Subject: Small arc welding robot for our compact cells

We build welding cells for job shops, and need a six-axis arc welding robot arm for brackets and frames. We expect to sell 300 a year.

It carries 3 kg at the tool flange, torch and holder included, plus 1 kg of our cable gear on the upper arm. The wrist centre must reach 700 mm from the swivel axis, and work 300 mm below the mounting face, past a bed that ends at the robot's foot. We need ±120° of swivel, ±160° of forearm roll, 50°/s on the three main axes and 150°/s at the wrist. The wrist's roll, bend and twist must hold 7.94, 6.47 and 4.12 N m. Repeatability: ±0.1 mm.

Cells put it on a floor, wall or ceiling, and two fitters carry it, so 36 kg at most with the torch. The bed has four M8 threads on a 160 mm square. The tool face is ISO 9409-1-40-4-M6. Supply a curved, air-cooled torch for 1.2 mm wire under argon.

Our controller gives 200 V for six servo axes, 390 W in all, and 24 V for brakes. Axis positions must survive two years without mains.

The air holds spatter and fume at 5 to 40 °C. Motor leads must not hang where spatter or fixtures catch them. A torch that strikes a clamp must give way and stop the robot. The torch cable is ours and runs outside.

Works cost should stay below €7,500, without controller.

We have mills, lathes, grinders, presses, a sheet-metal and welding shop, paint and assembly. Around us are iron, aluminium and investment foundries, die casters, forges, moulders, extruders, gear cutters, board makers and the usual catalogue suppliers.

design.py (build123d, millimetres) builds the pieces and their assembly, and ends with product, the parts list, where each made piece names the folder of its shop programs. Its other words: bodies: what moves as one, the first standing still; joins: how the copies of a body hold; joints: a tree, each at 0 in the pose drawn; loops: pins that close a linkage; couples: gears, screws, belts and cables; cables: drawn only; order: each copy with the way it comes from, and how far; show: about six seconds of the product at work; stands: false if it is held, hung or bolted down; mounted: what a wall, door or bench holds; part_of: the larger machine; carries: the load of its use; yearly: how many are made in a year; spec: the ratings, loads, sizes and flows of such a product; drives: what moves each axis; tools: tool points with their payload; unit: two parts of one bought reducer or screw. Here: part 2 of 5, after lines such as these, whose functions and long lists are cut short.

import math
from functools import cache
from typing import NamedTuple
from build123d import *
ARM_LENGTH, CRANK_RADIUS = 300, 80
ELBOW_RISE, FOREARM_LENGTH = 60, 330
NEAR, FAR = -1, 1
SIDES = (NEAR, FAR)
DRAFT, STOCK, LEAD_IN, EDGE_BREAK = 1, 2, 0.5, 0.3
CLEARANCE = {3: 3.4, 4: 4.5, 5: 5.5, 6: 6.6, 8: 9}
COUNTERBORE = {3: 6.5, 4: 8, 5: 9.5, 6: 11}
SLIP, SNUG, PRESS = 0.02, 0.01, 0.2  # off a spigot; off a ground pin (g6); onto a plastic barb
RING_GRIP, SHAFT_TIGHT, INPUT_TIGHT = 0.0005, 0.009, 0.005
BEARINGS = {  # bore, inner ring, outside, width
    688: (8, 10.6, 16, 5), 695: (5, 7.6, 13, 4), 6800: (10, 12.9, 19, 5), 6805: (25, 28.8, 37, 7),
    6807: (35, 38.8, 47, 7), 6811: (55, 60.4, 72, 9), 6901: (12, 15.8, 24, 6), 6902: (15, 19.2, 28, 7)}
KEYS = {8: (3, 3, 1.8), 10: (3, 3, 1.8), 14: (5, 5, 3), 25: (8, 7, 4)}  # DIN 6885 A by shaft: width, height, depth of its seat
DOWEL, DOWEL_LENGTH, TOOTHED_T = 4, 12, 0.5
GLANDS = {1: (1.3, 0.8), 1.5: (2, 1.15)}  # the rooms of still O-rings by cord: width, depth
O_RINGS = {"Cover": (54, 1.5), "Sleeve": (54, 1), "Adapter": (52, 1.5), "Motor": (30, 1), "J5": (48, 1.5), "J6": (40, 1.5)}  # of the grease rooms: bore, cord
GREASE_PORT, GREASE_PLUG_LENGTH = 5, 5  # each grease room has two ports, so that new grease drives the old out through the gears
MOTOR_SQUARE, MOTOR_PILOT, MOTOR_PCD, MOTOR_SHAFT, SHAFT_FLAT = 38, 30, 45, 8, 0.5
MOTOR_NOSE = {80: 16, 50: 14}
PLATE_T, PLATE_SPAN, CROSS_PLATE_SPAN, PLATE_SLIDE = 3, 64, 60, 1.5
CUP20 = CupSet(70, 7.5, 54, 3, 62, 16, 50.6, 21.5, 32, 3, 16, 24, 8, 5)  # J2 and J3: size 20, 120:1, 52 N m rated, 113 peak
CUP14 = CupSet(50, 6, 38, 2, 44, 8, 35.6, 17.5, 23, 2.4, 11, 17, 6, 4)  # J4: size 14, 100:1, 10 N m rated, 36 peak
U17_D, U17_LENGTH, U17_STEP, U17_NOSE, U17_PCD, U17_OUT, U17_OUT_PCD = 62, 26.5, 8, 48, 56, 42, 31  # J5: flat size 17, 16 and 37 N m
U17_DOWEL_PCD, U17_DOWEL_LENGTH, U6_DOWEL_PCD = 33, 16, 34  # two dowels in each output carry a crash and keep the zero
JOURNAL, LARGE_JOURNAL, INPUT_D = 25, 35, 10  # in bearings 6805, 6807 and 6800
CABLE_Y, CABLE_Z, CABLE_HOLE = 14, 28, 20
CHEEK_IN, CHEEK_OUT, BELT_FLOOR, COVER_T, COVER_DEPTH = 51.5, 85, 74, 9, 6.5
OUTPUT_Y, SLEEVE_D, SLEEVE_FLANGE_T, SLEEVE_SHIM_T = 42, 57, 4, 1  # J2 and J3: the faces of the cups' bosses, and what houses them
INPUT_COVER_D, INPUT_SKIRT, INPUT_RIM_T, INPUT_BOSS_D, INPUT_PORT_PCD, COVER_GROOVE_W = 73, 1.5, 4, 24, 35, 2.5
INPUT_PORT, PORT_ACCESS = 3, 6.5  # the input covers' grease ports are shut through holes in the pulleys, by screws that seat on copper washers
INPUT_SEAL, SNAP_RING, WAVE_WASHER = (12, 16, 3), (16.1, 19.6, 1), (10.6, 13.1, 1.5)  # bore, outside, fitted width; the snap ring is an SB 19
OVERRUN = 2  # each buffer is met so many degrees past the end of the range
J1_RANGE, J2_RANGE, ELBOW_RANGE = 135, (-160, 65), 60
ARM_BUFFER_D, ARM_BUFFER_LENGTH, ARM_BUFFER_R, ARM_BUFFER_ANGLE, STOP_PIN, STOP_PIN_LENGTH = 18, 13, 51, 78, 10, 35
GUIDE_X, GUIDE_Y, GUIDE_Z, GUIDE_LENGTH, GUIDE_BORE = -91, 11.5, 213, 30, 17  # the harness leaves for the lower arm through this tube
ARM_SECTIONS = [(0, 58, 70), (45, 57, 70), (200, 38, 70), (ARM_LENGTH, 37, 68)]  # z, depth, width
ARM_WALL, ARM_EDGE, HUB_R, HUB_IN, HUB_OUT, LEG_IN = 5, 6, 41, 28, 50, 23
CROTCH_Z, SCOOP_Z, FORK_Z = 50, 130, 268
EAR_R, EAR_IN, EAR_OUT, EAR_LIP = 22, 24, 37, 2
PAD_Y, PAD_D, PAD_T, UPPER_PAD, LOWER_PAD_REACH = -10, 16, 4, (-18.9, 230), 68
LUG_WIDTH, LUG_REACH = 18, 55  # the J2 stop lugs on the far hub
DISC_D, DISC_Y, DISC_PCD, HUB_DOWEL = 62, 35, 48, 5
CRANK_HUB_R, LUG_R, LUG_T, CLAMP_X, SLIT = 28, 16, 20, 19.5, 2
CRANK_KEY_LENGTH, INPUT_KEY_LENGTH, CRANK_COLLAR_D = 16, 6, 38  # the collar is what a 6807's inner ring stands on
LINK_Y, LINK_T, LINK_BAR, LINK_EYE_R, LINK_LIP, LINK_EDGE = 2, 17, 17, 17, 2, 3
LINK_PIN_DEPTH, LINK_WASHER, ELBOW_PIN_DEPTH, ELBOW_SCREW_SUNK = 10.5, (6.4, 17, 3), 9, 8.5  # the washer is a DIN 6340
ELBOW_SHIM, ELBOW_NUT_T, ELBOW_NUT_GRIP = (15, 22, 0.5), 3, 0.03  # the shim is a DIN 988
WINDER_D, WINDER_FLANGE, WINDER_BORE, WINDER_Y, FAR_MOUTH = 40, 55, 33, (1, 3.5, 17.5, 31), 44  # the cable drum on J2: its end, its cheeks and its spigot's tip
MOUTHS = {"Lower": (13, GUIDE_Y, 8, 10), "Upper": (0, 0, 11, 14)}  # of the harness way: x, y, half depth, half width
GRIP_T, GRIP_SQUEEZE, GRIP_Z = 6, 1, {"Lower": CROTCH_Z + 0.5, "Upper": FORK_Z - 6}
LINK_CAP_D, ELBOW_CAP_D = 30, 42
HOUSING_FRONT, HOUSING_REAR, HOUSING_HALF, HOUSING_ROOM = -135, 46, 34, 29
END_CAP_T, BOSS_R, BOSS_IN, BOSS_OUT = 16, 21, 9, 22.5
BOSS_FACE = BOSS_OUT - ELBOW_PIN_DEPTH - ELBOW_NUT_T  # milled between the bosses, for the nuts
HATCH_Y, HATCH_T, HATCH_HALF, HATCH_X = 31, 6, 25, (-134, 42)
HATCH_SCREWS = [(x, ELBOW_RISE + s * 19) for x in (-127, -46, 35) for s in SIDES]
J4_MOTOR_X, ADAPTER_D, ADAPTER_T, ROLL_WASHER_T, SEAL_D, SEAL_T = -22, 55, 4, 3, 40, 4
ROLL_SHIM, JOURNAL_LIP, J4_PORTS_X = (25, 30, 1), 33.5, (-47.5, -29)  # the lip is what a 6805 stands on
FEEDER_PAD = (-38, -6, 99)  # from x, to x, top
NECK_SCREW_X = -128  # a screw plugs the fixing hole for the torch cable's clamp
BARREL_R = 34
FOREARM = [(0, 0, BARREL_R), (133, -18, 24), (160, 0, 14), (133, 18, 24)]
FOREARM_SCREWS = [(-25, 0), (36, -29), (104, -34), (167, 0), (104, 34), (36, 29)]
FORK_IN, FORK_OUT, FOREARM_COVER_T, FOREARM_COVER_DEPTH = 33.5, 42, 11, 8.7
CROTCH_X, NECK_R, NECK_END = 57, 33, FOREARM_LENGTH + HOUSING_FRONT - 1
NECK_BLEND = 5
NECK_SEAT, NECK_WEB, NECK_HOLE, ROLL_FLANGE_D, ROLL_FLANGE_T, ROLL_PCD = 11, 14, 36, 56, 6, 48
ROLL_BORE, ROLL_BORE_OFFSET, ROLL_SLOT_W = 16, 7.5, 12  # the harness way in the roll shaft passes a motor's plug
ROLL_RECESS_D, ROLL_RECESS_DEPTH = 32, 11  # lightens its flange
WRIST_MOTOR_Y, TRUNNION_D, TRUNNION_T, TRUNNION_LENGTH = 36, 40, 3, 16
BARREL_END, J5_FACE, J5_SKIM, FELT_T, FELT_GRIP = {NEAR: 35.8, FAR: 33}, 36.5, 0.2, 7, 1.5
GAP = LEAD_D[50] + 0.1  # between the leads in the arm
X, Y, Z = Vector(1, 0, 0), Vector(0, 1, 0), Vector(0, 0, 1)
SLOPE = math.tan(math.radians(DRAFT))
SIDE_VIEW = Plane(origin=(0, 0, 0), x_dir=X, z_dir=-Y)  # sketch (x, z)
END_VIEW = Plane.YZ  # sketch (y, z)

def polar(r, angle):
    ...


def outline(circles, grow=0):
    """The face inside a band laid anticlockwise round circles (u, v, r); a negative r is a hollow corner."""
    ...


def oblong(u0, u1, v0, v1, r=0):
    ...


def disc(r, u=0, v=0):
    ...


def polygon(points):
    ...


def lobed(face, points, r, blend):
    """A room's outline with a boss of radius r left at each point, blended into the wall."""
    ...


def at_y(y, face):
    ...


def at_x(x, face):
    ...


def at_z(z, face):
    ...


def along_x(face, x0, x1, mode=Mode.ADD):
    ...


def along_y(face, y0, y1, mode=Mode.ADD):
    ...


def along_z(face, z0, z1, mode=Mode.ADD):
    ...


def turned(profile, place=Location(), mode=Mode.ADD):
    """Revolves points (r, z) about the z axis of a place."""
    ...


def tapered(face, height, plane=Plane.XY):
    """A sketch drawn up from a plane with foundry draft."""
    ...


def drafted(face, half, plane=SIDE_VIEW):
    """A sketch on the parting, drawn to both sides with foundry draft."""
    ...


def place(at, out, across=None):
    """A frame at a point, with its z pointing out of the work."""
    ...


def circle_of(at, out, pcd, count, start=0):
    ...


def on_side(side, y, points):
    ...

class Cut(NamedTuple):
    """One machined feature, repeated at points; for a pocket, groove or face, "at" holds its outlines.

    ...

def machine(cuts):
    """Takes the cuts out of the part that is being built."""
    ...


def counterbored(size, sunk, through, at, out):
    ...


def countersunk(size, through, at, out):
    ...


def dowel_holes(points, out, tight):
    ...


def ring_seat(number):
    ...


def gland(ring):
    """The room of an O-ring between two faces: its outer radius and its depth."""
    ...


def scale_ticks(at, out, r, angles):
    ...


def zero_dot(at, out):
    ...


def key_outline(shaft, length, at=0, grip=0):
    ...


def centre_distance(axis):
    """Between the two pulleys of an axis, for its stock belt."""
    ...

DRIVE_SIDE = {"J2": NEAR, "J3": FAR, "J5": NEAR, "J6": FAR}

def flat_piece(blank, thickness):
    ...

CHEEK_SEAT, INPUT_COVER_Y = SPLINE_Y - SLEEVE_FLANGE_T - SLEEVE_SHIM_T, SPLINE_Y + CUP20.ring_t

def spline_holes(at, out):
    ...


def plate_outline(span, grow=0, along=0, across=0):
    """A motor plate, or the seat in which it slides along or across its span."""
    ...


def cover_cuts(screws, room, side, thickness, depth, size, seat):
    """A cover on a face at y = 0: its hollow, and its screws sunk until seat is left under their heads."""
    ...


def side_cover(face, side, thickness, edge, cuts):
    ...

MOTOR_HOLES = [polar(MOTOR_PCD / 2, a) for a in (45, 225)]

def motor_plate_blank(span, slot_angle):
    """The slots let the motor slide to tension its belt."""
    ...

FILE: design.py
def long_plate_blank():
    return motor_plate_blank(PLATE_SPAN, 0)


def cross_plate_blank():
    return motor_plate_blank(CROSS_PLATE_SPAN, 90)


def make_long_motor_plate():
    return flat_piece(long_plate_blank(), PLATE_T)


def make_cross_motor_plate():
    return flat_piece(cross_plate_blank(), PLATE_T)


# ================================================================ Lower arm; origin on J2, z along the arm
HUB_SHOULDER_Y, FAR_BEARING_Y = HUB_OUT - BEARINGS[6811][3], 33.5
CRANK_END_Y = LUG_T + 1
ELBOW_STAND, ELBOW_LIP_D = EAR_IN + EAR_LIP - BOSS_OUT, BEARINGS[6902][2] - 4  # shim and spacer fill the stand from a boss to its bearing
# The lower pad faces the crank's flank as it lies just past the end of the range
FLANK_ANGLE = 180 - ELBOW_RANGE - OVERRUN - math.degrees(math.acos((CRANK_HUB_R - LUG_R) / CRANK_RADIUS))
PAD_AT = [place((UPPER_PAD[0], PAD_Y, UPPER_PAD[1]), -X), Rot(0, -FLANK_ANGLE, 0) * place((CRANK_HUB_R + PAD_T, PAD_Y, LOWER_PAD_REACH), -X)]
ARM_BOND_AT = place((18, -14, CROTCH_Z + 0.3), Vector(1, 0, -60).normalized())  # on the sloping face of the crotch


def disc_holes(at, out):
    """Eight places on the drive disc: six for screws, and two for the dowels that back them."""
    holes = circle_of(at, out, DISC_PCD, 8)
    return [p for k, p in enumerate(holes) if k % 4], holes[::4]


def hub_cuts(side):
    at, out = Y * side * HUB_OUT, Y * side
    return [Cut("face", 0, 6, [at_y(at.Y, oblong(-LUG_REACH - 2, 45, -45, LUG_REACH + 2))], out), Cut("bore", ring_seat(6811), BEARINGS[6811][3], [at], out),
            scale_ticks(at, out, HUB_R, range(100, 221 if side == NEAR else 151, 10))]


def ear_cuts(side):
    at = on_side(side, EAR_OUT, [(0, ARM_LENGTH)])
    return [
        Cut("pocket", 20, STOCK, [at_y(side * (EAR_OUT + STOCK), disc(EAR_R + 2, 0, ARM_LENGTH))], Y * side),
        Cut("bore", ring_seat(6902), EAR_OUT - EAR_IN - EAR_LIP, at, Y * side),
    ]


HUB_SCREW_HOLES, HUB_DOWEL_HOLES = disc_holes(-Y * DISC_Y, -Y)
LOWER_ARM_CUTS = [
    *hub_cuts(NEAR),
    Cut("bore", DISC_D, HUB_SHOULDER_Y - DISC_Y, [-Y * HUB_SHOULDER_Y], -Y),
    Cut("bore", ring_seat(6902), DISC_Y - CRANK_END_Y - ELBOW_STAND, [-Y * DISC_Y], -Y),
    Cut("tap", 5, DISC_Y - LEG_IN + 2, HUB_SCREW_HOLES, -Y),
    Cut("ream", HUB_DOWEL, 7, HUB_DOWEL_HOLES, -Y),
    *hub_cuts(FAR),
    Cut("pocket", 20, HUB_SHOULDER_Y - FAR_BEARING_Y - BEARINGS[6807][3], [at_y(HUB_SHOULDER_Y, disc(DISC_D / 2 + 1))], Y),
    Cut("pocket", 20, HUB_SHOULDER_Y - LEG_IN + 1, [at_y(HUB_SHOULDER_Y, disc(FAR_MOUTH / 2))], Y),
    Cut("bore", ring_seat(6807), BEARINGS[6807][3], [Y * (FAR_BEARING_Y + BEARINGS[6807][3])], Y),
    *ear_cuts(NEAR),
    *ear_cuts(FAR),
    # The lips of the near seats are bored through from the far side, with the far seats
    Cut("line", ELBOW_LIP_D, HUB_OUT - LEG_IN + 2 * STOCK, [-Y * (LEG_IN - 1)], Y),
    Cut("line", ELBOW_LIP_D, 2 * (EAR_OUT + STOCK), on_side(FAR, EAR_OUT, [(0, ARM_LENGTH)]), Y),
]
ELBOW_ZERO = Vector(polar(1, 195)[0], 0, polar(1, 195)[1])  # a screw head on the far ear meets a dot on the housing's boss when the elbow is square
EAR_INDEX = ELBOW_ZERO * EAR_R + Vector(0, EAR_IN + 4, ARM_LENGTH)
PAD_CUTS = [
    *(Cut("tap", 5, 8, [at.position], at.z_axis.direction) for at in PAD_AT),
    Cut("tap", 4, 8, [ARM_BOND_AT.position], ARM_BOND_AT.z_axis.direction),
    Cut("tap", 3, 5, [EAR_INDEX], ELBOW_ZERO),
]


def arm_section(z, depth, width, edge):
    """Across the arm: a rounded box whose flanks lean in from the parting."""
    u, v = depth / 2 - edge, width / 2 - depth / 2 * SLOPE - edge
    return at_z(z, outline([(-u, -v, edge), (0, -width / 2, 0), (u, -v, edge), (u, v, edge), (0, width / 2, 0), (-u, v, edge)]))


def arm_front(z):
    """x of the front face at a height."""
    (z0, d0, _), (z1, d1, _) = next(pair for pair in zip(ARM_SECTIONS, ARM_SECTIONS[1:]) if z <= pair[1][0])
    return -(d0 + (d1 - d0) * (z - z0) / (z1 - z0)) / 2


def fork_gap(half, z0, z1):
    """The gap between two legs, narrowest on the parting."""
    reach = 50
    upper = tapered(oblong(-half - reach * SLOPE, half + reach * SLOPE, z0 - reach * SLOPE, z1 + reach * SLOPE, 5), reach, END_VIEW.offset(-reach))
    return upper.fuse(upper.mirror(Plane.YZ)).solid()


@cache
def lower_arm_outside():
    with BuildPart() as scoop:
        add(fork_gap(LEG_IN, -60, SCOOP_Z + 10))
        along_y(polygon([(-60, -70), (60, -70), (60, CROTCH_Z + 1), (0, CROTCH_Z), (-2, CROTCH_Z + 4), (arm_front(SCOOP_Z) - 2.6, SCOOP_Z + 9), (-60, SCOOP_Z + 9)]), -30, 30, Mode.INTERSECT)
    with BuildPart() as ears:
        add(drafted(oblong(-EAR_OUT - STOCK, EAR_OUT + STOCK, ARM_LENGTH - 40, ARM_LENGTH + 40), 30, END_VIEW))
        along_y(disc(EAR_R, 0, ARM_LENGTH), -60, 60, Mode.INTERSECT)
    with BuildPart() as hub:
        add(drafted(oblong(HUB_IN, HUB_OUT + STOCK, -50, 50), 45, END_VIEW))
        along_y(disc(HUB_R), 0, 60, Mode.INTERSECT)
    with BuildPart() as lugs:
        (_, low), (rear, _) = (polar(ARM_BUFFER_R, 90 - ARM_BUFFER_ANGLE + end + side * OVERRUN) for side, end in zip(SIDES, J2_RANGE))  # the buffer's middle as each lug meets it
        rear, low = rear - ARM_BUFFER_D / 2, low + ARM_BUFFER_D / 2 - ARM_BUFFER_R * SLOPE
        add(drafted(oblong(HUB_IN + 3, HUB_OUT + STOCK, 25, LUG_REACH, 2), 45, END_VIEW))
        along_y(oblong(rear - LUG_WIDTH, rear, 0, 70), 0, 60, Mode.INTERSECT)
        add(tapered(oblong(HUB_IN + 3, HUB_OUT + STOCK, low, low + LUG_WIDTH, 2), LUG_REACH - 3, END_VIEW).mirror(Plane.YZ))
    with BuildPart() as pad_boss:
        z = PAD_AT[1].position.Z
        add(drafted(oblong(PAD_Y - PAD_D / 2 - 1, PAD_Y + PAD_D / 2 + 1, z - PAD_D / 2, z + PAD_D / 2, 7), 24, END_VIEW))
        split(bisect_by=Plane(PAD_AT[1]), keep=Keep.BOTTOM)
    with BuildPart() as arm:
        loft([arm_section(*row, ARM_EDGE) for row in ARM_SECTIONS], ruled=True)
        along_y(disc(ARM_SECTIONS[0][1] / 2 - 1), -HUB_IN - 3, HUB_IN + 3)
        add(ears.part)
        add([scoop.part, fork_gap(EAR_IN, FORK_Z, ARM_LENGTH + 60)], mode=Mode.SUBTRACT)
        add([hub.part, hub.part.mirror(Plane.XZ), lugs.part, pad_boss.part])
    return arm.part


@cache
def lower_arm_core():
    """The way for the harness, with a print through each crotch."""
    with BuildPart() as core:
        sections = []
        for z, front in ((CROTCH_Z + 6, 5), (SCOOP_Z + 4, None), (ARM_SECTIONS[2][0], None), (FORK_Z - 6, None)):
            half = -arm_front(z) - ARM_WALL
            sections.append(at_z(z, oblong(front or -half, half, -29, 29, 4)))
        loft(sections, ruled=True)
        along_y(disc(9, *UPPER_PAD), PAD_Y - 8, PAD_Y + 8, Mode.SUBTRACT)
        x, y, depth, width = MOUTHS["Lower"]
        add(drafted(oblong(y - width - 1, y + width + 1, 15, GRIP_Z["Lower"] + 0.4, 1), x + depth + 1, END_VIEW))
        along_z(oblong(x - depth, x + depth, y - width, y + width, 2), CROTCH_Z - 2, CROTCH_Z + 9)
        _, _, depth, width = MOUTHS["Upper"]
        add(drafted(oblong(-width, width, FORK_Z - 10, ARM_LENGTH + 5, 3), depth, END_VIEW))
    return core.part


def make_lower_arm():
    with BuildPart() as arm:
        add(lower_arm_outside())
        add(lower_arm_core(), mode=Mode.SUBTRACT)
        machine(LOWER_ARM_CUTS + PAD_CUTS)
    return arm.part


def grip_blank(mouth):
    """Holds the six cables in a mouth of the arm, off its cast edges; they are laid in through the slit."""
    _, _, depth, width = MOUTHS[mouth]
    with BuildSketch() as blank:
        RectangleRounded(2 * depth + GRIP_SQUEEZE, 2 * width + GRIP_SQUEEZE, 2.5)
        RectangleRounded(2 * GAP, 3 * GAP, GAP / 2, mode=Mode.SUBTRACT)
        Rectangle(0.5, 2 * width, align=(Align.CENTER, Align.MIN), mode=Mode.SUBTRACT)
    return blank.face()


def make_lower_cable_grip():
    return flat_piece(grip_blank("Lower"), GRIP_T)


def make_upper_cable_grip():
    return flat_piece(grip_blank("Upper"), GRIP_T)


# ================================================================ Crank, link and pivots
def lug_cuts():
    """The link's pin in the crank or the elbow housing: a seat from the far side, its washer, screw and cap from the near side."""
    inner, outer = [Vector(-CRANK_RADIUS, 0, 0)], [Vector(-CRANK_RADIUS, -LUG_T, 0)]
    return [
        Cut("bore", BEARINGS[6901][0], LINK_PIN_DEPTH + 1, inner, Y),
        Cut("bore", BEARINGS[6901][2], 4, outer, -Y),
        Cut("pocket", 10, LUG_T - LINK_PIN_DEPTH, [at_y(-LUG_T, disc(LINK_WASHER[1] / 2 + 0.5, -CRANK_RADIUS))], -Y),
    ]


CRANK_OUTLINE = [(0, 0, CRANK_HUB_R), (-CRANK_RADIUS, 0, LUG_R)]
CLAMP_SEAT, CLAMP_BACK = 8, 25
CRANK_CUTS = [
    Cut("bore", JOURNAL, LUG_T + 1, [Vector(0, 0, 0)], Y),
    *lug_cuts(),
    # The clamp screw's seat is milled open to the rear, so that the drills start on a flat
    Cut("pocket", 8, CLAMP_BACK - CLAMP_SEAT, [at_z(-CLAMP_BACK, outline([(x, -LUG_T / 2, COUNTERBORE[5] / 2) for x in (CLAMP_X, CRANK_HUB_R)]))], -Z),
    Cut("drill", CLEARANCE[5], CLAMP_SEAT - SLIT / 2, [Vector(CLAMP_X, -LUG_T / 2, -CLAMP_SEAT)], -Z),
    Cut("tap", 5, 13, [Vector(CLAMP_X, -LUG_T / 2, SLIT / 2)], -Z),
]
KEY_W, KEY_H, KEY_DEPTH = KEYS[JOURNAL]
KEYWAY_TO = JOURNAL / 2 + KEY_H - KEY_DEPTH + 0.3


def make_crank():
    with BuildPart() as crank:
        along_y(outline(CRANK_OUTLINE), -LUG_T, 0)
        machine(CRANK_CUTS)
        along_y(oblong(0, CRANK_HUB_R + 1, -SLIT / 2, SLIT / 2), -LUG_T, 0, Mode.SUBTRACT)
        along_y(oblong(-KEY_W / 2, KEY_W / 2, 0, KEYWAY_TO), -LUG_T, 0, Mode.SUBTRACT)
    return crank.part


def link_outline():
    blend = 30
    with BuildSketch() as sketch:
        with Locations((0, 0), (0, ARM_LENGTH)):
            Circle(LINK_EYE_R)
        Rectangle(LINK_BAR, ARM_LENGTH, align=(Align.CENTER, Align.MIN))
        fillet([p for p in sketch.vertices() if abs(abs(p.X) - LINK_BAR / 2) < 1e-6], blend)
    return sketch.face()


LINK_EYES = on_side(FAR, LINK_Y + LINK_T, [(0, 0), (0, ARM_LENGTH)])
LINK_CUTS = [Cut("sink", BEARINGS[6901][2] - 3, LINK_T + 1, LINK_EYES, Y), Cut("bore", ring_seat(6901), LINK_T - LINK_LIP, LINK_EYES, Y)]


def make_link():
    with BuildPart() as link:
        along_y(link_outline(), LINK_Y, LINK_Y + LINK_T)
        fillet(link.edges().filter_by(Axis.Y, reverse=True), LINK_EDGE)
        machine(LINK_CUTS)
    return link.part


def stepped(steps, edge=LEAD_IN):
    """The outside of a turned piece from steps (diameter, from z, to z), with its free edges broken."""
    points = []
    for k, (d, z0, z1) in enumerate(steps):
        r = d / 2
        low, high = (not 0 <= k + n < len(steps) or steps[k + n][0] < d for n in (-1, 1))
        points += [(r - edge, z0), (r, z0 + edge)] if low else [(r, z0)]
        points += [(r, z1 - edge), (r - edge, z1)] if high else [(r, z1)]
    return points


class Turned(NamedTuple):
    """A piece for the lathe: its outside and its bore, both as points (r, z) with z rising, what is cut after turning, and its grooves (from r, to r, from z, to z)."""

    outside: list
    bore: list = []
    cuts: list = []
    grooves: list = []


def lathe_piece(piece):
    z0, z1 = piece.outside[0][1], piece.outside[-1][1]
    bore = piece.bore or [(0, z0), (0, z1)]
    with BuildPart() as part:
        turned([*piece.outside, *([(0, z1)] * (bore[-1][1] < z1)), *bore[::-1], *([(0, z0)] * (bore[0][1] > z0))])
        for mouth, floor, low, high in piece.grooves:
            turned([(mouth, low), (floor, low), (floor, high), (mouth, high)], mode=Mode.SUBTRACT)
        machine(piece.cuts)
    return part.part


def plain_bore(d, z0, z1):
    return [(d / 2, z0), (d / 2, z1)]


def boss_holes(cups, z, out=Z):
    return circle_of((0, 0, z), out, cups.boss_pcd, cups.boss_holes, 180 / cups.boss_holes)


# The cups of J2 and J3 are screwed to the drive disc and to the crank shaft; z = 0 on the cup's boss, z toward the middle of the arm
# The spigot of each centres its cup, and holds the bearing for the tip of the input shaft. That bearing floats on a wave washer, 0.7 either way.
SPIGOT_LENGTH = 2.5
PILOT_SEAT, PILOT_FACE = BEARINGS[695][2] + SLIP, BEARINGS[695][3] - SPIGOT_LENGTH
PILOT_FLOOR = PILOT_FACE + WAVE_WASHER[2]
DISC_T, DISC_RIM = OUTPUT_Y - DISC_Y, OUTPUT_Y - HUB_SHOULDER_Y + 0.5
DISC_SCREW_HOLES, DISC_DOWEL_HOLES = disc_holes(Z * DISC_RIM, -Z)
DRIVE_DISC = Turned(
    stepped([(CUP20.boss_bore - SLIP, -SPIGOT_LENGTH, 0), (LARGE_JOURNAL, 0, DISC_RIM), (DISC_D - SLIP, DISC_RIM, DISC_T)]),
    [(PILOT_SEAT / 2 + LEAD_IN, -SPIGOT_LENGTH), (PILOT_SEAT / 2, LEAD_IN - SPIGOT_LENGTH), (PILOT_SEAT / 2, PILOT_FLOOR), (0, PILOT_FLOOR)],
    [Cut("tap", CUP20.boss_screw, DISC_T + 2, boss_holes(CUP20, 0, -Z), -Z), *countersunk(5, DISC_T, DISC_SCREW_HOLES, -Z), Cut("ream", HUB_DOWEL + SNUG, DISC_T, DISC_DOWEL_HOLES, -Z)])
KEY_AT, CRANK_SHAFT_END = OUTPUT_Y + LUG_T / 2, OUTPUT_Y + CRANK_END_Y
CRANK_COLLAR_T, CRANK_JOURNAL_END = OUTPUT_Y - FAR_BEARING_Y - BEARINGS[6807][3], OUTPUT_Y - FAR_BEARING_Y + 1
CRANK_SHAFT = Turned(  # it slides through the far bearing, up to its collar, into the crank; a pin like the elbow's carries its near end, and draws the two bearings against their shoulders
    stepped([(CUP20.boss_bore - SLIP, -SPIGOT_LENGTH, 0), (CRANK_COLLAR_D, 0, CRANK_COLLAR_T), (LARGE_JOURNAL - SNUG, CRANK_COLLAR_T, CRANK_JOURNAL_END),
             (30, CRANK_JOURNAL_END, OUTPUT_Y), (JOURNAL - SNUG, OUTPUT_Y, CRANK_SHAFT_END)]),
    cuts=[Cut("bore", PILOT_SEAT, SPIGOT_LENGTH + PILOT_FLOOR, [-Z * SPIGOT_LENGTH], -Z),
          Cut("tap", CUP20.boss_screw, 9, boss_holes(CUP20, 0, -Z), -Z),
          Cut("bore", BEARINGS[6902][0], ELBOW_PIN_DEPTH, [Z * CRANK_SHAFT_END], Z),
          Cut("tap", 6, ELBOW_PIN_DEPTH + 8, [Z * CRANK_SHAFT_END], Z),
          Cut("pocket", 6, KEY_DEPTH, [at_x(-JOURNAL / 2, key_outline(JOURNAL, CRANK_KEY_LENGTH, KEY_AT, SLIP))], -X)])


def make_drive_disc():
    return lathe_piece(DRIVE_DISC)


def make_crank_shaft():
    return lathe_piece(CRANK_SHAFT)


# What houses a cup in its cheek; z = 0 on the cup's boss, z outward
# The sleeve stands out of the cheek and carries the arm's hub bearing, so that the cup takes torque alone. It centres the circular spline, and that the cover.
SLEEVE_TIP, SLEEVE_SHOULDER, SLEEVE_SEAT = (y - OUTPUT_Y for y in (HUB_SHOULDER_Y, HUB_OUT, CHEEK_SEAT + SLEEVE_SHIM_T))
CUP_ROOM, PILOT_R, SLEEVE_FLANGE_D = CUP20.cup_d / 2 + 0.7, CUP20.pilot / 2, CUP20.d - 0.4
SLEEVE_GLAND_R, SLEEVE_GLAND_Z = gland("Sleeve")[0], CUP20.cup_length - gland("Sleeve")[1]
CHEEK_SLEEVE = Turned(
    stepped([(BEARINGS[6811][0] - SNUG, SLEEVE_TIP, SLEEVE_SHOULDER), (SLEEVE_D - SNUG, SLEEVE_SHOULDER, SLEEVE_SEAT), (SLEEVE_FLANGE_D, SLEEVE_SEAT, CUP20.cup_length)], 0.3),
    [(CUP_ROOM, SLEEVE_TIP), (CUP_ROOM, SLEEVE_SHOULDER), (CUP_ROOM + 0.5, SLEEVE_SHOULDER + 1), (CUP_ROOM + 0.5, SLEEVE_SEAT + 0.5), (PILOT_R, SLEEVE_SEAT + 0.5),
     (PILOT_R, SLEEVE_GLAND_Z - 0.3), (PILOT_R + 0.3, SLEEVE_GLAND_Z), (SLEEVE_GLAND_R, SLEEVE_GLAND_Z), (SLEEVE_GLAND_R, CUP20.cup_length)],
    [Cut("drill", CLEARANCE[3], SLEEVE_FLANGE_T + 1, spline_holes(Z * CUP20.cup_length, Z), Z)])
# The cover locates the input shaft: its bearing lies between a shoulder and a snap ring, and a lip seal outside it keeps the grease off the belt
INPUT_COVER_Z = INPUT_COVER_Y - OUTPUT_Y
SNAP_RING_Z, SNAP_GROOVE_W = INPUT_COVER_Z + 0.8, 1.1
INPUT_BEARING_Z, INPUT_SEAT_R = SNAP_RING_Z + SNAP_GROOVE_W, (BEARINGS[6800][2] + SLIP) / 2
INPUT_SHOULDER = INPUT_BEARING_Z + BEARINGS[6800][3]
INPUT_LIP = INPUT_SHOULDER + 0.2 + INPUT_SEAL[2]
INPUT_COVER_END, COVER_GLAND_R = INPUT_LIP + 0.8, O_RINGS["Cover"][0] / 2 + O_RINGS["Cover"][1]
INPUT_PORTS = circle_of(Z * INPUT_COVER_Z, -Z, INPUT_PORT_PCD, 2, 90)

INPUT_COVER = Turned(
    stepped([(INPUT_COVER_D, INPUT_COVER_Z - INPUT_SKIRT, INPUT_COVER_Z + INPUT_RIM_T), (INPUT_BOSS_D, INPUT_COVER_Z + INPUT_RIM_T, INPUT_COVER_END)], 0.3),
    [(CUP20.d / 2 + 0.3, INPUT_COVER_Z - INPUT_SKIRT), (CUP20.d / 2, INPUT_COVER_Z - INPUT_SKIRT + 0.3), (CUP20.d / 2, INPUT_COVER_Z),
     (INPUT_SEAT_R + 0.3, INPUT_COVER_Z), (INPUT_SEAT_R, INPUT_COVER_Z + 0.3), (INPUT_SEAT_R, INPUT_SHOULDER),
     (INPUT_SEAL[1] / 2 + 0.3, INPUT_SHOULDER), (INPUT_SEAL[1] / 2, INPUT_SHOULDER + 0.3), (INPUT_SEAL[1] / 2, INPUT_LIP), (INPUT_SEAL[0] / 2 + 0.5, INPUT_LIP), (INPUT_SEAL[0] / 2 + 0.5, INPUT_COVER_END)],
    [Cut("groove", COVER_GROOVE_W, gland("Cover")[1], [at_z(INPUT_COVER_Z, disc(COVER_GLAND_R) - disc(COVER_GLAND_R - COVER_GROOVE_W))], -Z),
     Cut("drill", CLEARANCE[3], INPUT_RIM_T + 1, spline_holes(Z * INPUT_COVER_Z, -Z), -Z),
     Cut("tap", 4, INPUT_RIM_T + 1.5, [Vector(CUP20.pcd / 2, 0, INPUT_COVER_Z)], -Z),
     Cut("tap", INPUT_PORT, INPUT_RIM_T + 2, INPUT_PORTS, -Z)],
    [(INPUT_SEAT_R - 0.1, SNAP_RING[1] / 2, SNAP_RING_Z, INPUT_BEARING_Z)])
# The shaft's collar is the seal's track; the bearing's inner ring stands between it and the wave generator's hub
INPUT_COLLAR_END, INPUT_END = INPUT_COVER_END + 0.5, BELT_FLOOR + MOTOR_NOSE[80] - OUTPUT_Y
INPUT_KEYS = (CUP20.cup_length, (INPUT_COLLAR_END + INPUT_END) / 2)  # for the wave generator and the pulley
INPUT_SHAFT = Turned(
    stepped([(BEARINGS[695][0] + INPUT_TIGHT, 0.2 - PILOT_FACE, SPIGOT_LENGTH), (7, SPIGOT_LENGTH, SPIGOT_LENGTH + 2), (INPUT_D + INPUT_TIGHT, SPIGOT_LENGTH + 2, INPUT_SHOULDER),
             (INPUT_SEAL[0], INPUT_SHOULDER, INPUT_COLLAR_END), (INPUT_D + INPUT_TIGHT, INPUT_COLLAR_END, INPUT_END)], 0.3),
    cuts=[Cut("pocket", 2.5, KEYS[INPUT_D][2], [at_y(INPUT_D / 2, key_outline(INPUT_D, INPUT_KEY_LENGTH, z, SLIP)) for z in INPUT_KEYS], Y)])


def sleeve_shim_blank():
    """Under each sleeve's flange. The two are ground at assembly: first to centre the arm with no side play, then each 0.02 thinner, which preloads the hub bearings."""
    with BuildSketch() as blank:
        Circle(SLEEVE_FLANGE_D / 2)
        Circle(SLEEVE_D / 2 + 0.2, mode=Mode.SUBTRACT)
        with PolarLocations(CUP20.pcd / 2 - 2, CUP20.holes, 180 / CUP20.holes):
            SlotCenterToCenter(4, CLEARANCE[3], mode=Mode.SUBTRACT)
    return blank.face()


def make_sleeve_shim():
    return flat_piece(sleeve_shim_blank(), SLEEVE_SHIM_T)


def make_cheek_sleeve():
    return lathe_piece(CHEEK_SLEEVE)


def make_input_cover():
    return lathe_piece(INPUT_COVER)


def make_input_shaft():
    return lathe_piece(INPUT_SHAFT)


# Pins and spacers: z = 0 on the face of the lug. Each pin is drawn up by an M6 screw at 12 N m, about 11 kN, which has its thread in steel
# and bears on the aluminium with 100 MPa at most. An emergency stop at the peak of J3 needs 7.9 kN to keep a link pin's foot shut, and 3.2 an elbow pin's.
LINK_PIN_GRIP = LINK_Y + LINK_LIP + 2 * BEARINGS[6901][3]
ELBOW_PIN_GRIP = ELBOW_STAND + BEARINGS[6902][3]
ELBOW_PIN_END = ELBOW_PIN_GRIP + 3
LINK_PIN = Turned(stepped([(BEARINGS[6901][0] - SNUG, 0.5 - LINK_PIN_DEPTH, LINK_PIN_GRIP), (15.5, LINK_PIN_GRIP, LINK_PIN_GRIP + 2)]), cuts=[Cut("tap", 6, 15, [Vector(0, 0, 0.5 - LINK_PIN_DEPTH)], -Z)])
ELBOW_PIN = Turned(stepped([(BEARINGS[6902][0] - SNUG, 0.5 - ELBOW_PIN_DEPTH, ELBOW_PIN_GRIP), (19, ELBOW_PIN_GRIP, ELBOW_PIN_END)]),
                   cuts=counterbored(6, ELBOW_SCREW_SUNK, ELBOW_PIN_END + ELBOW_PIN_DEPTH, [Z * ELBOW_PIN_END], Z))
ELBOW_NUT = Turned(  # pressed into the other end of the pin's seat
    stepped([(ELBOW_SHIM[1], -ELBOW_PIN_DEPTH - 2 * ELBOW_NUT_T, -ELBOW_PIN_DEPTH - ELBOW_NUT_T), (BEARINGS[6902][0] + ELBOW_NUT_GRIP, -ELBOW_PIN_DEPTH - ELBOW_NUT_T, -ELBOW_PIN_DEPTH)]),
    cuts=[Cut("tap", 6, 2 * ELBOW_NUT_T + 2, [-Z * ELBOW_PIN_DEPTH], Z)])
# Each spacer has a wide foot, and a nose for the bearing's inner ring. The shims under the elbow's and the crank shaft's are chosen 0.02 thinner than what takes out the side play.
LINK_SPACER = Turned(stepped([(20, 0, 1.5), (15.5, 1.5, LINK_Y + LINK_LIP)], 0.3), plain_bore(12.2, 0, LINK_Y + LINK_LIP))
ELBOW_SPACER = Turned(stepped([(ELBOW_SHIM[1], ELBOW_SHIM[2], 1.7), (19, 1.7, ELBOW_STAND)], 0.3), plain_bore(15.2, ELBOW_SHIM[2], ELBOW_STAND))


def make_link_pin():
    return lathe_piece(LINK_PIN)


def make_elbow_pin():
    return lathe_piece(ELBOW_PIN)


def make_elbow_nut():
    return lathe_piece(ELBOW_NUT)


def make_link_spacer():
    return lathe_piece(LINK_SPACER)


def make_elbow_spacer():
    return lathe_piece(ELBOW_SPACER)


def cap(d, thickness, seat, depth):
    """A pivot cap, z = 0 under its rim; its hollow spigot ends in a barb ring, pressed into the mouth of a seat."""
    r, spigot = d / 2, (seat + PRESS) / 2
    return Turned([(spigot - 0.4, -depth), (spigot, 0.7 - depth), (spigot, 0), (r, 0), (r, thickness - 1), (r - 1.5, thickness)], [(spigot - 3, -depth), (spigot - 3, 0), (0, 0)],
                  grooves=[(spigot + 0.1, spigot - 0.4, -1.1, 0)])


LINK_CAP = cap(LINK_CAP_D, 2, BEARINGS[6901][2], LINK_T - LINK_LIP - 2 * BEARINGS[6901][3])
ELBOW_CAP = cap(ELBOW_CAP_D, 3, BEARINGS[6902][2], EAR_OUT - EAR_IN - EAR_LIP - BEARINGS[6902][3])


def make_link_cap():
    return lathe_piece(LINK_CAP)


def make_elbow_cap():
    return lathe_piece(ELBOW_CAP)


# Leads the harness from the shoulder's wall to the cable drum, above the sweep of the link; z = 0 on the wall
TUBE_GRIP, TUBE_SEAT = (CABLE_HOLE + PRESS) / 2, 11
CABLE_TUBE = Turned([(TUBE_GRIP - 0.4, -TUBE_SEAT), (TUBE_GRIP, 1.5 - TUBE_SEAT), (TUBE_GRIP, 0), (TUBE_GRIP + 0.9, 0), (TUBE_GRIP + 0.9, GUIDE_LENGTH - 0.5), (TUBE_GRIP + 0.4, GUIDE_LENGTH)],
                    [(GUIDE_BORE / 2 + 0.6, -TUBE_SEAT), (GUIDE_BORE / 2, 1.5 - TUBE_SEAT), (GUIDE_BORE / 2, GUIDE_LENGTH - 3), (GUIDE_BORE / 2 + 1.4, GUIDE_LENGTH)])


def make_cable_tube():
    return lathe_piece(CABLE_TUBE)


# Pressed into the arm's far leg, round the crank shaft and inside the link's nearest pass. The harness winds onto it as the arm leans back,
# and neither slides on it nor touches the shaft; z = y of the arm
WINDER_GRIP = (FAR_MOUTH + PRESS) / 2
CABLE_DRUM = Turned(
    [*stepped([(WINDER_FLANGE, WINDER_Y[0], LEG_IN)]), (WINDER_GRIP, LEG_IN), (WINDER_GRIP, WINDER_Y[3] - 1.5), (WINDER_GRIP - 0.5, WINDER_Y[3])],
    plain_bore(WINDER_BORE, WINDER_Y[0], WINDER_Y[3]), grooves=[(WINDER_FLANGE / 2 + 0.1, WINDER_D / 2, *WINDER_Y[1:3])])


def make_cable_drum():
    return lathe_piece(CABLE_DRUM)


# ================================================================ Elbow housing; origin on J3
J4_AXIS = Vector(0, 0, ELBOW_RISE)
J4_RING = J4_MOTOR_X - ADAPTER_T - CUP14.ring_t  # the seat of the circular spline
J4_FACE = J4_RING - CUP14.cup_length  # the boss of the cup
END_CAP_SCREWS = [(s * 25, ELBOW_RISE - 25) for s in SIDES] + [(s * 22, ELBOW_RISE + 23) for s in SIDES]
ROLL_BEARING_X, REAR_BEARING_X = HOUSING_FRONT + SEAL_T + 1, J4_FACE - ROLL_WASHER_T - ROLL_SHIM[2]  # their outer faces; they stand back to back
ROLL_WEB_X = REAR_BEARING_X - BEARINGS[6805][3] - 3
J4_PORTS = on_side(NEAR, HATCH_Y, [(x, ELBOW_RISE) for x in J4_PORTS_X])  # under the cover: into the cup's room, and round the circular spline
J4_SCREW_ANGLES, J4_SPLINE_ANGLES = (0, 90, 180, 270), (45, 225)  # four screws through adapter and spline, and two that keep the spline when the motor is off


def j4_holes(at, out, angles):
    return [(place(at, out) * Pos(*polar(CUP14.pcd / 2, angle))).position for angle in angles]


def boss_cuts(side):
    at = [Vector(0, side * BOSS_OUT, 0)]
    return [
        Cut("pocket", 20, STOCK, [at_y(side * (BOSS_OUT + STOCK), disc(EAR_R + 1.5))], Y * side),
        Cut("bore", BEARINGS[6902][0], 2 * BOSS_OUT + 1, at, Y) if side == FAR else Cut("lead", BEARINGS[6902][0], BOSS_OUT - BOSS_IN + 1, at, -Y),  # one pass bores both
    ]


ELBOW_CUTS = [
    Cut("face", 0, 6, [at_x(HOUSING_REAR, oblong(-40, 40, 5, 105))], X),
    Cut("bore", ADAPTER_D, J4_MOTOR_X - J4_RING + STOCK, [J4_AXIS + X * (J4_MOTOR_X + STOCK)], X),
    Cut("bore", CUP14.pilot, J4_RING - REAR_BEARING_X - 1, [J4_AXIS + X * J4_RING], X),
    Cut("bore", ring_seat(6805), BEARINGS[6805][3] + 1, [J4_AXIS + X * (REAR_BEARING_X + 1)], X),
    Cut("tap", 3, 8, [Vector(HOUSING_REAR, y, z) for y, z in END_CAP_SCREWS], X),
    Cut("face", 0, 6, [at_x(HOUSING_FRONT, oblong(-40, 40, 15, 110))], -X),
    Cut("bore", ring_seat(6807), ROLL_BEARING_X - HOUSING_FRONT + BEARINGS[6807][3], [J4_AXIS + X * HOUSING_FRONT], -X),
    Cut("line", JOURNAL_LIP, 5, [J4_AXIS + X * (ROLL_WEB_X - 1)], -X),
    scale_ticks(J4_AXIS + X * HOUSING_FRONT, -X, HOUSING_HALF, [0]),  # the zero of J4
    Cut("face", 0, 6, [at_y(-HATCH_Y, oblong(-145, 55, 20, 100))], -Y),
    Cut("tap", 3, 6.5, on_side(NEAR, HATCH_Y, HATCH_SCREWS), -Y),
    *(Cut("tap", GREASE_PORT, depth, [at], -Y) for at, depth in zip(J4_PORTS, (11, 7.5))),
    *boss_cuts(NEAR),
    *boss_cuts(FAR),
    Cut("pocket", 16, BOSS_R + ELBOW_SHIM[1] / 2 + 2, [at_z(-BOSS_R - 1, oblong(-20, 20, -BOSS_FACE, BOSS_FACE, 8.5))], -Z),
    Cut("pocket", 20, STOCK, [at_y(STOCK, disc(LINK_EYE_R + 1.5, -CRANK_RADIUS, 0))], Y),
    *lug_cuts(),
    Cut("tap", 5, 6, [Vector(FEEDER_PAD[0] + d, 0, FEEDER_PAD[2]) for d in (7, 25)], Z),  # for the 1 kg that the upper arm may carry
]
NECK_SCREW_HOLE = Vector(NECK_SCREW_X, 0, ELBOW_RISE - HOUSING_HALF)
J4_RING_CUTS = [
    Cut("tap", 3, 9, j4_holes(J4_AXIS + X * J4_RING, X, J4_SCREW_ANGLES + J4_SPLINE_ANGLES), X),
    Cut("tap", 4, 6.2, [NECK_SCREW_HOLE], -Z),
    zero_dot(ELBOW_ZERO * BOSS_R + Y * (BOSS_OUT - 2), ELBOW_ZERO),
]


def housing_section(belly):
    """Across the housing, with draft from the parting on roof and belly; the belly's far edge has this radius."""
    half, lean = HOUSING_HALF, 0.4
    top, low = ELBOW_RISE + half, ELBOW_RISE - half
    return outline([(14 - half, low + 14 + lean, 14), (0, low, 0), (half - belly, low + belly + lean, belly), (half - 20, top - 20 - lean, 20), (0, top, 0), (20 - half, top - 20 - lean, 20)])


def hatch_outline(grow=0):
    return oblong(HATCH_X[0] - grow, HATCH_X[1] + grow, ELBOW_RISE - HATCH_HALF - grow, ELBOW_RISE + HATCH_HALF + grow, 10 + grow)


@cache
def elbow_outside():
    with BuildPart() as housing:
        loft([at_x(HOUSING_FRONT - 5, housing_section(28)), at_x(HOUSING_REAR + 5, housing_section(14))], ruled=True)
        add(drafted(oblong(HOUSING_FRONT - STOCK - 0.6, HOUSING_REAR + STOCK + 0.6, 0, 120), 40), mode=Mode.INTERSECT)
        add(tapered(hatch_outline(0.6), HOUSING_HALF - 0.5, SIDE_VIEW))
        # Keel with the cable duct, and the two pivot bosses
        add(drafted(outline([(-55, 20, 6), (-30, 6, -8), (0, 0, BOSS_R - 1), (20, 33, 5), (-72, 34, 4)]), BOSS_OUT - 1.5))
        add(drafted(outline([(-55, 20, 5.5), (-55, 34, 4), (-114, 34, 4), (-96, 25, 5), (-67, 13, -7)]), BOSS_IN + 3.5))
        add(drafted(disc(BOSS_R + 0.3), BOSS_OUT + STOCK))
        # Lug for the link
        lug = outline([(-CRANK_RADIUS, 0, LUG_R + 0.3), (-66, 34, 4), (-128, 34, 4), (-112, 13, -12)])
        add(tapered(lug, LUG_T, SIDE_VIEW))
        add(tapered(disc(LUG_R + 0.3, -CRANK_RADIUS, 0), STOCK, SIDE_VIEW).mirror(Plane.XZ))
        # Pads on the roof
        add(drafted(oblong(FEEDER_PAD[0], FEEDER_PAD[1], ELBOW_RISE + 25, FEEDER_PAD[2], 3), 11))
        add(drafted(oblong(HOUSING_FRONT + 1, HOUSING_FRONT + 21, ELBOW_RISE + 25, ELBOW_RISE + 43, 3), 6))
    return housing.part


@cache
def elbow_core():
    """Motor room, room for the harness loop, and the duct under the reducer, with prints at both ends, in the hatch and between the bosses."""
    r, front, web, seat = HOUSING_ROOM, BEARINGS[6807][2] / 2 - STOCK, JOURNAL_LIP / 2 - STOCK, ADAPTER_D / 2 - STOCK
    start, end = ROLL_BEARING_X + BEARINGS[6807][3] + 4, ROLL_WEB_X
    with BuildPart() as core:
        turned([(0, HOUSING_FRONT - 30), (front, HOUSING_FRONT - 20), (front, start), (r - 3, start), (r, start + 3), (r, end - 3), (r - 3, end), (web, end), (web, J4_RING + STOCK),
                (seat, J4_RING + STOCK), (seat, J4_MOTOR_X + STOCK), (r - 1, J4_MOTOR_X + STOCK), (r, J4_MOTOR_X + STOCK + 1), (r, HOUSING_REAR + 20), (0, HOUSING_REAR + 35)], place(J4_AXIS, X))
        along_y(outline([(-52, 23.5, 5), (-10, 23.5, 5), (-10, 36, 5), (-15, 36, 4), (-22, 32, -3), (-44, 32, -3), (-60, 36, -2), (-68, 39, 4), (-108, 37, 4), (-90, 28, 4), (-68, 12, -12)]), -BOSS_IN + 0.5, BOSS_IN - 0.5)
        add(drafted(outline([(-20, -34, 4), (22, -34, 4), (22, 34, 4), (-15, 34, 4), (-20, 20, 4)]), BOSS_IN))  # leaves the adapter its whole seat
        along_x(oblong(-12, 12, 30.5, 42, 3), 20, HOUSING_REAR + 5)
        for x0, x1 in ((-114, -68), (-17, 26)):
            add(tapered(oblong(x0, x1, ELBOW_RISE - 15, ELBOW_RISE + 15, 6), 32, SIDE_VIEW.offset(16)))
    return core.part


def make_elbow_housing():
    with BuildPart() as housing:
        add(elbow_outside())
        add(elbow_core(), mode=Mode.SUBTRACT)
        machine(ELBOW_CUTS + J4_RING_CUTS)
    return housing.part


HATCH_EDGE, HATCH_SEAT = 4, 2.5
J4_TICKS = [at_y(-HATCH_T, outline([(HATCH_X[0] + 12 + (0 if k % 2 else -6), ELBOW_RISE + 3.5 * k, 0.6), (HATCH_X[0] + 18, ELBOW_RISE + 3.5 * k, 0.6)])) for k in range(-4, 5)]
ELBOW_COVER_CUTS = [*cover_cuts(HATCH_SCREWS, lobed(hatch_outline(-4.5), HATCH_SCREWS, 4.5, 3.2), NEAR, HATCH_T, 3.5, 3, HATCH_SEAT), Cut("pocket", 1, 0.3, J4_TICKS, -Y)]


def make_elbow_cover():
    return side_cover(hatch_outline(), NEAR, HATCH_T, HATCH_EDGE, ELBOW_COVER_CUTS)


END_CAP_EDGE, END_CAP_SEAT = 12, 3


def end_cap_outline():
    half = HOUSING_HALF - 0.4
    return outline([(14 - HATCH_Y, ELBOW_RISE + 14 - half, 14), (half - 14, ELBOW_RISE + 14 - half, 14), (half - 20, ELBOW_RISE + half - 20, 20), (17 - HATCH_Y, ELBOW_RISE + half - 17, 17)])


END_CAP_CUTS = [
    Cut("pocket", 8, 11, [at_x(0, oblong(-21, 21, ELBOW_RISE - 21, ELBOW_RISE + 21, 7))], -X),
    *counterbored(3, END_CAP_T - END_CAP_SEAT, END_CAP_T + 1, [Vector(END_CAP_T, y, z) for y, z in END_CAP_SCREWS], X),
]


def make_end_cap():
    with BuildPart() as end:
        along_x(end_cap_outline(), 0, END_CAP_T)
        fillet(end.edges().group_by(Axis.X)[-1], END_CAP_EDGE)
        machine(END_CAP_CUTS)
    return end.part


# Centres the J4 motor in the housing, and shuts the grease room with an O-ring on its rim and one on the motor's pilot; z = 0 on the motor's face
# A channel in its face leads grease from the wave generator out to the port.
ADAPTER_GROOVE_Z, (RIM_GLAND_W, RIM_GLAND_DEPTH), (PILOT_GLAND_R, PILOT_GLAND_Z) = 0.7, GLANDS[O_RINGS["Adapter"][1]], gland("Motor")
SEALING_WASHER = (3.2, 5.5, 0.5)
MOTOR_ADAPTER = Turned(
    stepped([(ADAPTER_D - SLIP, 0, ADAPTER_T)], 0.3),
    [(PILOT_GLAND_R, 0), (PILOT_GLAND_R, PILOT_GLAND_Z), (MOTOR_PILOT / 2 + 0.3, PILOT_GLAND_Z), (MOTOR_PILOT / 2, PILOT_GLAND_Z + 0.3), (MOTOR_PILOT / 2, ADAPTER_T)],
    [Cut("drill", CLEARANCE[3], ADAPTER_T + 1, j4_holes(Z * ADAPTER_T, Z, J4_SCREW_ANGLES), Z),
     Cut("sink", COUNTERBORE[3], 2, j4_holes(Z * ADAPTER_T, Z, [-angle for angle in J4_SPLINE_ANGLES]), Z),
     *countersunk(4, ADAPTER_T + 1, [Vector(*p, ADAPTER_T) for p in MOTOR_HOLES], Z),
     Cut("pocket", 2.5, 0.8, [at_z(ADAPTER_T, outline([(*polar(r, 157.5), 1.5) for r in (MOTOR_PILOT / 2 - 1, CUP14.d / 2)]))], Z)],
    [(ADAPTER_D / 2 + 0.1, ADAPTER_D / 2 - RIM_GLAND_DEPTH, ADAPTER_GROOVE_Z, ADAPTER_GROOVE_Z + RIM_GLAND_W)])


def make_motor_adapter():
    return lathe_piece(MOTOR_ADAPTER)


# Roll shaft: z = 0 on the boss of the J4 cup, z forward. It slides into both bearings from the front, and the cup's screws
# draw it up against a washer; so forearm and wrist come off as one. The shims between washer and rear bearing are chosen 0.03 thicker than
# what takes out the end play, which preloads the pair. The wrist's cables lie in its slot and pass its bore.
ROLL_LENGTH = J4_FACE + FOREARM_LENGTH - NECK_END + NECK_SEAT
ROLL_SHOULDER, ROLL_FLOOR = J4_FACE - ROLL_BEARING_X, ROLL_LENGTH - ROLL_RECESS_DEPTH
ROLL_JOURNAL, ROLL_FLANGE, ROLL_SLOT = ROLL_SHOULDER - BEARINGS[6807][3] - 2, ROLL_LENGTH - ROLL_FLANGE_T, 24


def flange_holes(at, out):
    """Eight places on the roll shaft's flange: six for screws, and two for dowels."""
    holes = [(place(at, out, X if abs(out.Z) else Z) * Pos(*polar(ROLL_PCD / 2, 22.5 + 45 * k))).position for k in range(8)]
    return [p for k, p in enumerate(holes) if k % 4], holes[::4]


ROLL_SCREW_HOLES, ROLL_DOWEL_HOLES = flange_holes(Z * ROLL_LENGTH, Z)
ROLL_SHAFT = Turned(
    stepped([(CUP14.boss_bore - SLIP, -2, ROLL_WASHER_T), (JOURNAL - SNUG, ROLL_WASHER_T, ROLL_JOURNAL), (LARGE_JOURNAL - SNUG, ROLL_JOURNAL, ROLL_SHOULDER),
             (SEAL_D, ROLL_SHOULDER, ROLL_FLANGE), (ROLL_FLANGE_D - 5 * SLIP, ROLL_FLANGE, ROLL_LENGTH)]),  # the rim leads the flange in, the dowels locate it
    cuts=[Cut("tap", CUP14.boss_screw, 12, boss_holes(CUP14, ROLL_WASHER_T, -Z), -Z),
          Cut("pocket", 16, ROLL_RECESS_DEPTH, [at_z(ROLL_LENGTH, disc(ROLL_RECESS_D / 2))], Z),
          Cut("pocket", 10, ROLL_FLOOR - ROLL_JOURNAL + 4.5, [at_z(ROLL_FLOOR, disc(ROLL_BORE / 2, -ROLL_BORE_OFFSET))], Z),
          Cut("drill", CLEARANCE[4], ROLL_FLANGE_T + 1, ROLL_SCREW_HOLES, Z),
          Cut("ream", DOWEL + SNUG, ROLL_FLANGE_T + 1, ROLL_DOWEL_HOLES, Z),
          Cut("pocket", 8, JOURNAL / 2 - 2, [at_x(-JOURNAL / 2, oblong(-ROLL_SLOT_W / 2, ROLL_SLOT_W / 2, ROLL_SLOT, ROLL_JOURNAL - 0.2, 4.2))], -X)])
ROLL_WASHER = Turned(stepped([(ROLL_SHIM[1], 0, ROLL_WASHER_T)], 0.3), plain_bore(CUP14.boss_bore + 0.1, 0, ROLL_WASHER_T),
                     [Cut("drill", CLEARANCE[4], ROLL_WASHER_T + 1, boss_holes(CUP14, ROLL_WASHER_T), Z)])


def make_roll_shaft():
    return lathe_piece(ROLL_SHAFT)


def make_roll_washer():
    return lathe_piece(ROLL_WASHER)


# ================================================================ Forearm; origin on the wrist centre
WRIST_MOTOR_X = {axis: centre_distance(axis) for axis in ("J5", "J6")}
NECK_FLOOR = NECK_END - NECK_SEAT - NECK_WEB
NECK_SCREW_HOLES, NECK_DOWEL_HOLES = flange_holes(X * (NECK_END - NECK_SEAT), -X)


def trunnion_holes(side, y):
    return circle_of((0, side * y, 0), Y * side, U17_OUT_PCD, 6)


def j5_dowel_holes(at, out):
    return circle_of(at, out, U17_DOWEL_PCD, 2, 90)


def wrist_plate_holes(axis):
    return on_side(DRIVE_SIDE[axis], WRIST_MOTOR_Y, [(WRIST_MOTOR_X[axis], s * CROSS_PLATE_SPAN / 2) for s in SIDES])


def fork_cuts(axis):
    side = DRIVE_SIDE[axis]
    out, seat = Y * side, FORK_OUT - TRUNNION_T
    return [
        Cut("face", 0, 6, [at_y(side * FORK_OUT, oblong(-40, 180, -48, 48))], out),
        Cut("pocket", 10, TRUNNION_T, [at_y(side * FORK_OUT, disc(TRUNNION_D / 2 + 0.6))], out),
        Cut("bore", JOURNAL, 2 * seat + 1, [out * seat], out) if axis == "J5" else Cut("lead", JOURNAL, 9, [out * seat], out),
        Cut("drill", CLEARANCE[3], 8, trunnion_holes(side, seat), out) if axis == "J5" else Cut("tap", 3, 9, trunnion_holes(side, seat), out),
        Cut("pocket", 10, FORK_OUT - WRIST_MOTOR_Y, [at_y(side * FORK_OUT, Pos(WRIST_MOTOR_X[axis], 0) * Rot(0, 0, 90) * plate_outline(CROSS_PLATE_SPAN, 0.7, across=PLATE_SLIDE))], out),
        Cut("tap", 4, 8, wrist_plate_holes(axis), out),
        Cut("tap", 3, 7, on_side(side, FORK_OUT, FOREARM_SCREWS), out),
    ]


FOREARM_CUTS = [
    *fork_cuts("J5"),
    *fork_cuts("J6"),
    Cut("back", U17_OUT + 1, 3, [-Y * J5_FACE], -Y),  # the seat of the J5 reducer, cut with the bore so that it is square to it
    dowel_holes(j5_dowel_holes(-Y * (FORK_OUT - TRUNNION_T), -Y), -Y, False),
    Cut("face", 0, 6, [at_x(NECK_END, oblong(-40, 40, -40, 40))], X),
    Cut("bore", ROLL_FLANGE_D, NECK_SEAT, [X * NECK_END], X),
    Cut("pocket", 20, NECK_WEB + 1, [at_x(NECK_END - NECK_SEAT, disc(NECK_HOLE / 2))], X),
    Cut("tap", 4, 10, NECK_SCREW_HOLES, X),
    Cut("ream", DOWEL, DOWEL_LENGTH / 2 + 0.5, NECK_DOWEL_HOLES, X),
    scale_ticks(X * NECK_END, X, NECK_R, (0, 180)),  # the index of J4, for the housing's tick and the cover's scale
    Cut("pocket", 16, STOCK, [at_x(CROTCH_X - STOCK, disc(LINK_CAP_D / 2 + 0.5))], -X),
    Cut("bore", BEARINGS[6901][2], 7, [X * CROTCH_X], -X),
    *[Cut("pocket", 20, 38, [at_z(side * 37, oblong(-46, 44, J5_SKIM - J5_FACE, FORK_IN, 10.5))], Z * side) for side in SIDES],
    zero_dot((-BARREL_R, FORK_IN + 2.5, 0), -X),  # the index for the scale of J5
]


@cache
def forearm_outside():
    half = FORK_OUT + STOCK
    with BuildPart() as neck:
        turned([(0, 140), (NECK_R, 140), (NECK_R, NECK_END + 5), (0, NECK_END + 5)], place((0, 0, 0), X))
        add(drafted(oblong(100, NECK_END + STOCK + 0.5, -50, 50), 40), mode=Mode.INTERSECT)
    with BuildPart() as forearm:
        add(drafted(outline(FOREARM, half * SLOPE - 0.2), half))
        add(neck.part)
        fillet([e for e in forearm.edges(Select.NEW) if e.center().X < NECK_END - 10], NECK_BLEND)
        add(tapered(oblong(-5, 5, 25, BARREL_R + 2.5, 2), half - FORK_IN, SIDE_VIEW.offset(FORK_IN)))
    return forearm.part


@cache
def forearm_core():
    """The fork's gap and the motor room, joined through the crotch, with a print on each side."""
    x, rear = CROTCH_X - STOCK, WRIST_MOTOR_X["J6"] + MOTOR_SQUARE / 2 + 2
    front = WRIST_MOTOR_X["J5"] - MOTOR_SQUARE / 2 - 2
    with BuildPart() as gap:
        add(drafted(polygon([(-55, -55), (x + 20, -55), (x + 17, -33), (x, -16), (x, 16), (x + 17, 33), (x + 20, 55), (-55, 55)]), FORK_IN + 1))
        along_y(disc(BARREL_R - 1.5), FORK_IN - STOCK, FORK_OUT, Mode.SUBTRACT)
    with BuildPart() as room:
        along_y(outline([(front + 3, -17, 4), (84, -29, 4), (136, -17, 19.5), (136, 17, 19.5), (84, 29, 4), (front + 3, 17, 4)]), -FORK_IN, FORK_IN)
        for axis in WRIST_MOTOR_X:
            for p in wrist_plate_holes(axis):
                along_y(oblong(p.X - 6, p.X + 6, *sorted((p.Z * 0.8, p.Z * 1.5)), 3), *sorted((p.Y, p.Y * 0.65)), Mode.SUBTRACT)
        for x_screw, z_screw in FOREARM_SCREWS[2::2]:
            for side in SIDES:
                along_y(disc(5, x_screw, z_screw), *sorted((side * 31, side * FORK_OUT)), Mode.SUBTRACT)
    with BuildPart() as core:
        add([gap.part, room.part])
        add(drafted(oblong(front - 1, rear + 1, -22.5, 22.5, 4), FORK_OUT + 18))
        turned([(0, x - 5), (10, x - 5), (10, front + 5), (0, front + 5)], place((0, 0, 0), X))
        hole, deep = NECK_HOLE / 2 - STOCK, NECK_END - NECK_SEAT + 4
        turned([(0, 140), (28.5, 140), (28.5, NECK_FLOOR - 5), (23.5, NECK_FLOOR), (hole, NECK_FLOOR), (hole, deep), (0, deep)], place((0, 0, 0), X))
    return core.part


def make_forearm():
    with BuildPart() as forearm:
        add(forearm_outside())
        add(forearm_core(), mode=Mode.SUBTRACT)
        machine(FOREARM_CUTS)
    return forearm.part


FOREARM_COVER_EDGE, FOREARM_COVER_SEAT = 8, 3
FOREARM_COVER_CUTS = cover_cuts(FOREARM_SCREWS, lobed(outline(FOREARM, -5.5), FOREARM_SCREWS, 4.6, 3.2), NEAR, FOREARM_COVER_T, FOREARM_COVER_DEPTH, 3, FOREARM_COVER_SEAT)

def make_forearm_cover():
    return side_cover(outline(FOREARM), NEAR, FOREARM_COVER_T, FOREARM_COVER_EDGE, FOREARM_COVER_CUTS)


# Trunnion: z = 0 on its outer face, z inward; it centres the wrist and carries a belt's shaft
SHAFT_BEARINGS = (0.5, 0.5 + BEARINGS[688][3])
TRUNNION_LIP = SHAFT_BEARINGS[1] + BEARINGS[688][3]
SHAFT_SEAT_R = (BEARINGS[688][2] + SLIP) / 2  # the outer rings slide in, and are set with retaining compound
TRUNNION = Turned(
    stepped([(TRUNNION_D, 0, TRUNNION_T), (JOURNAL - SNUG, TRUNNION_T, TRUNNION_LENGTH)]),
    [(SHAFT_SEAT_R + LEAD_IN, 0), (SHAFT_SEAT_R, LEAD_IN), (SHAFT_SEAT_R, TRUNNION_LIP), (SHAFT_SEAT_R - 1, TRUNNION_LIP), (SHAFT_SEAT_R - 1, TRUNNION_LENGTH)],
    [*countersunk(3, TRUNNION_T + 1, circle_of((0, 0, 0), -Z, U17_OUT_PCD, 6), -Z), Cut("ream", DOWEL + SNUG, TRUNNION_T + 1, j5_dowel_holes((0, 0, 0), -Z), -Z)])


def make_trunnion():
    return lathe_piece(TRUNNION)


# Wrist shaft: z = 0 on the wrist centre; a flat at each end, and a thread for the screw that clamps the J5 wave generator to its shoulder
WRIST_SHAFT_ENDS = (10, WRIST_MOTOR_Y + MOTOR_NOSE[50])
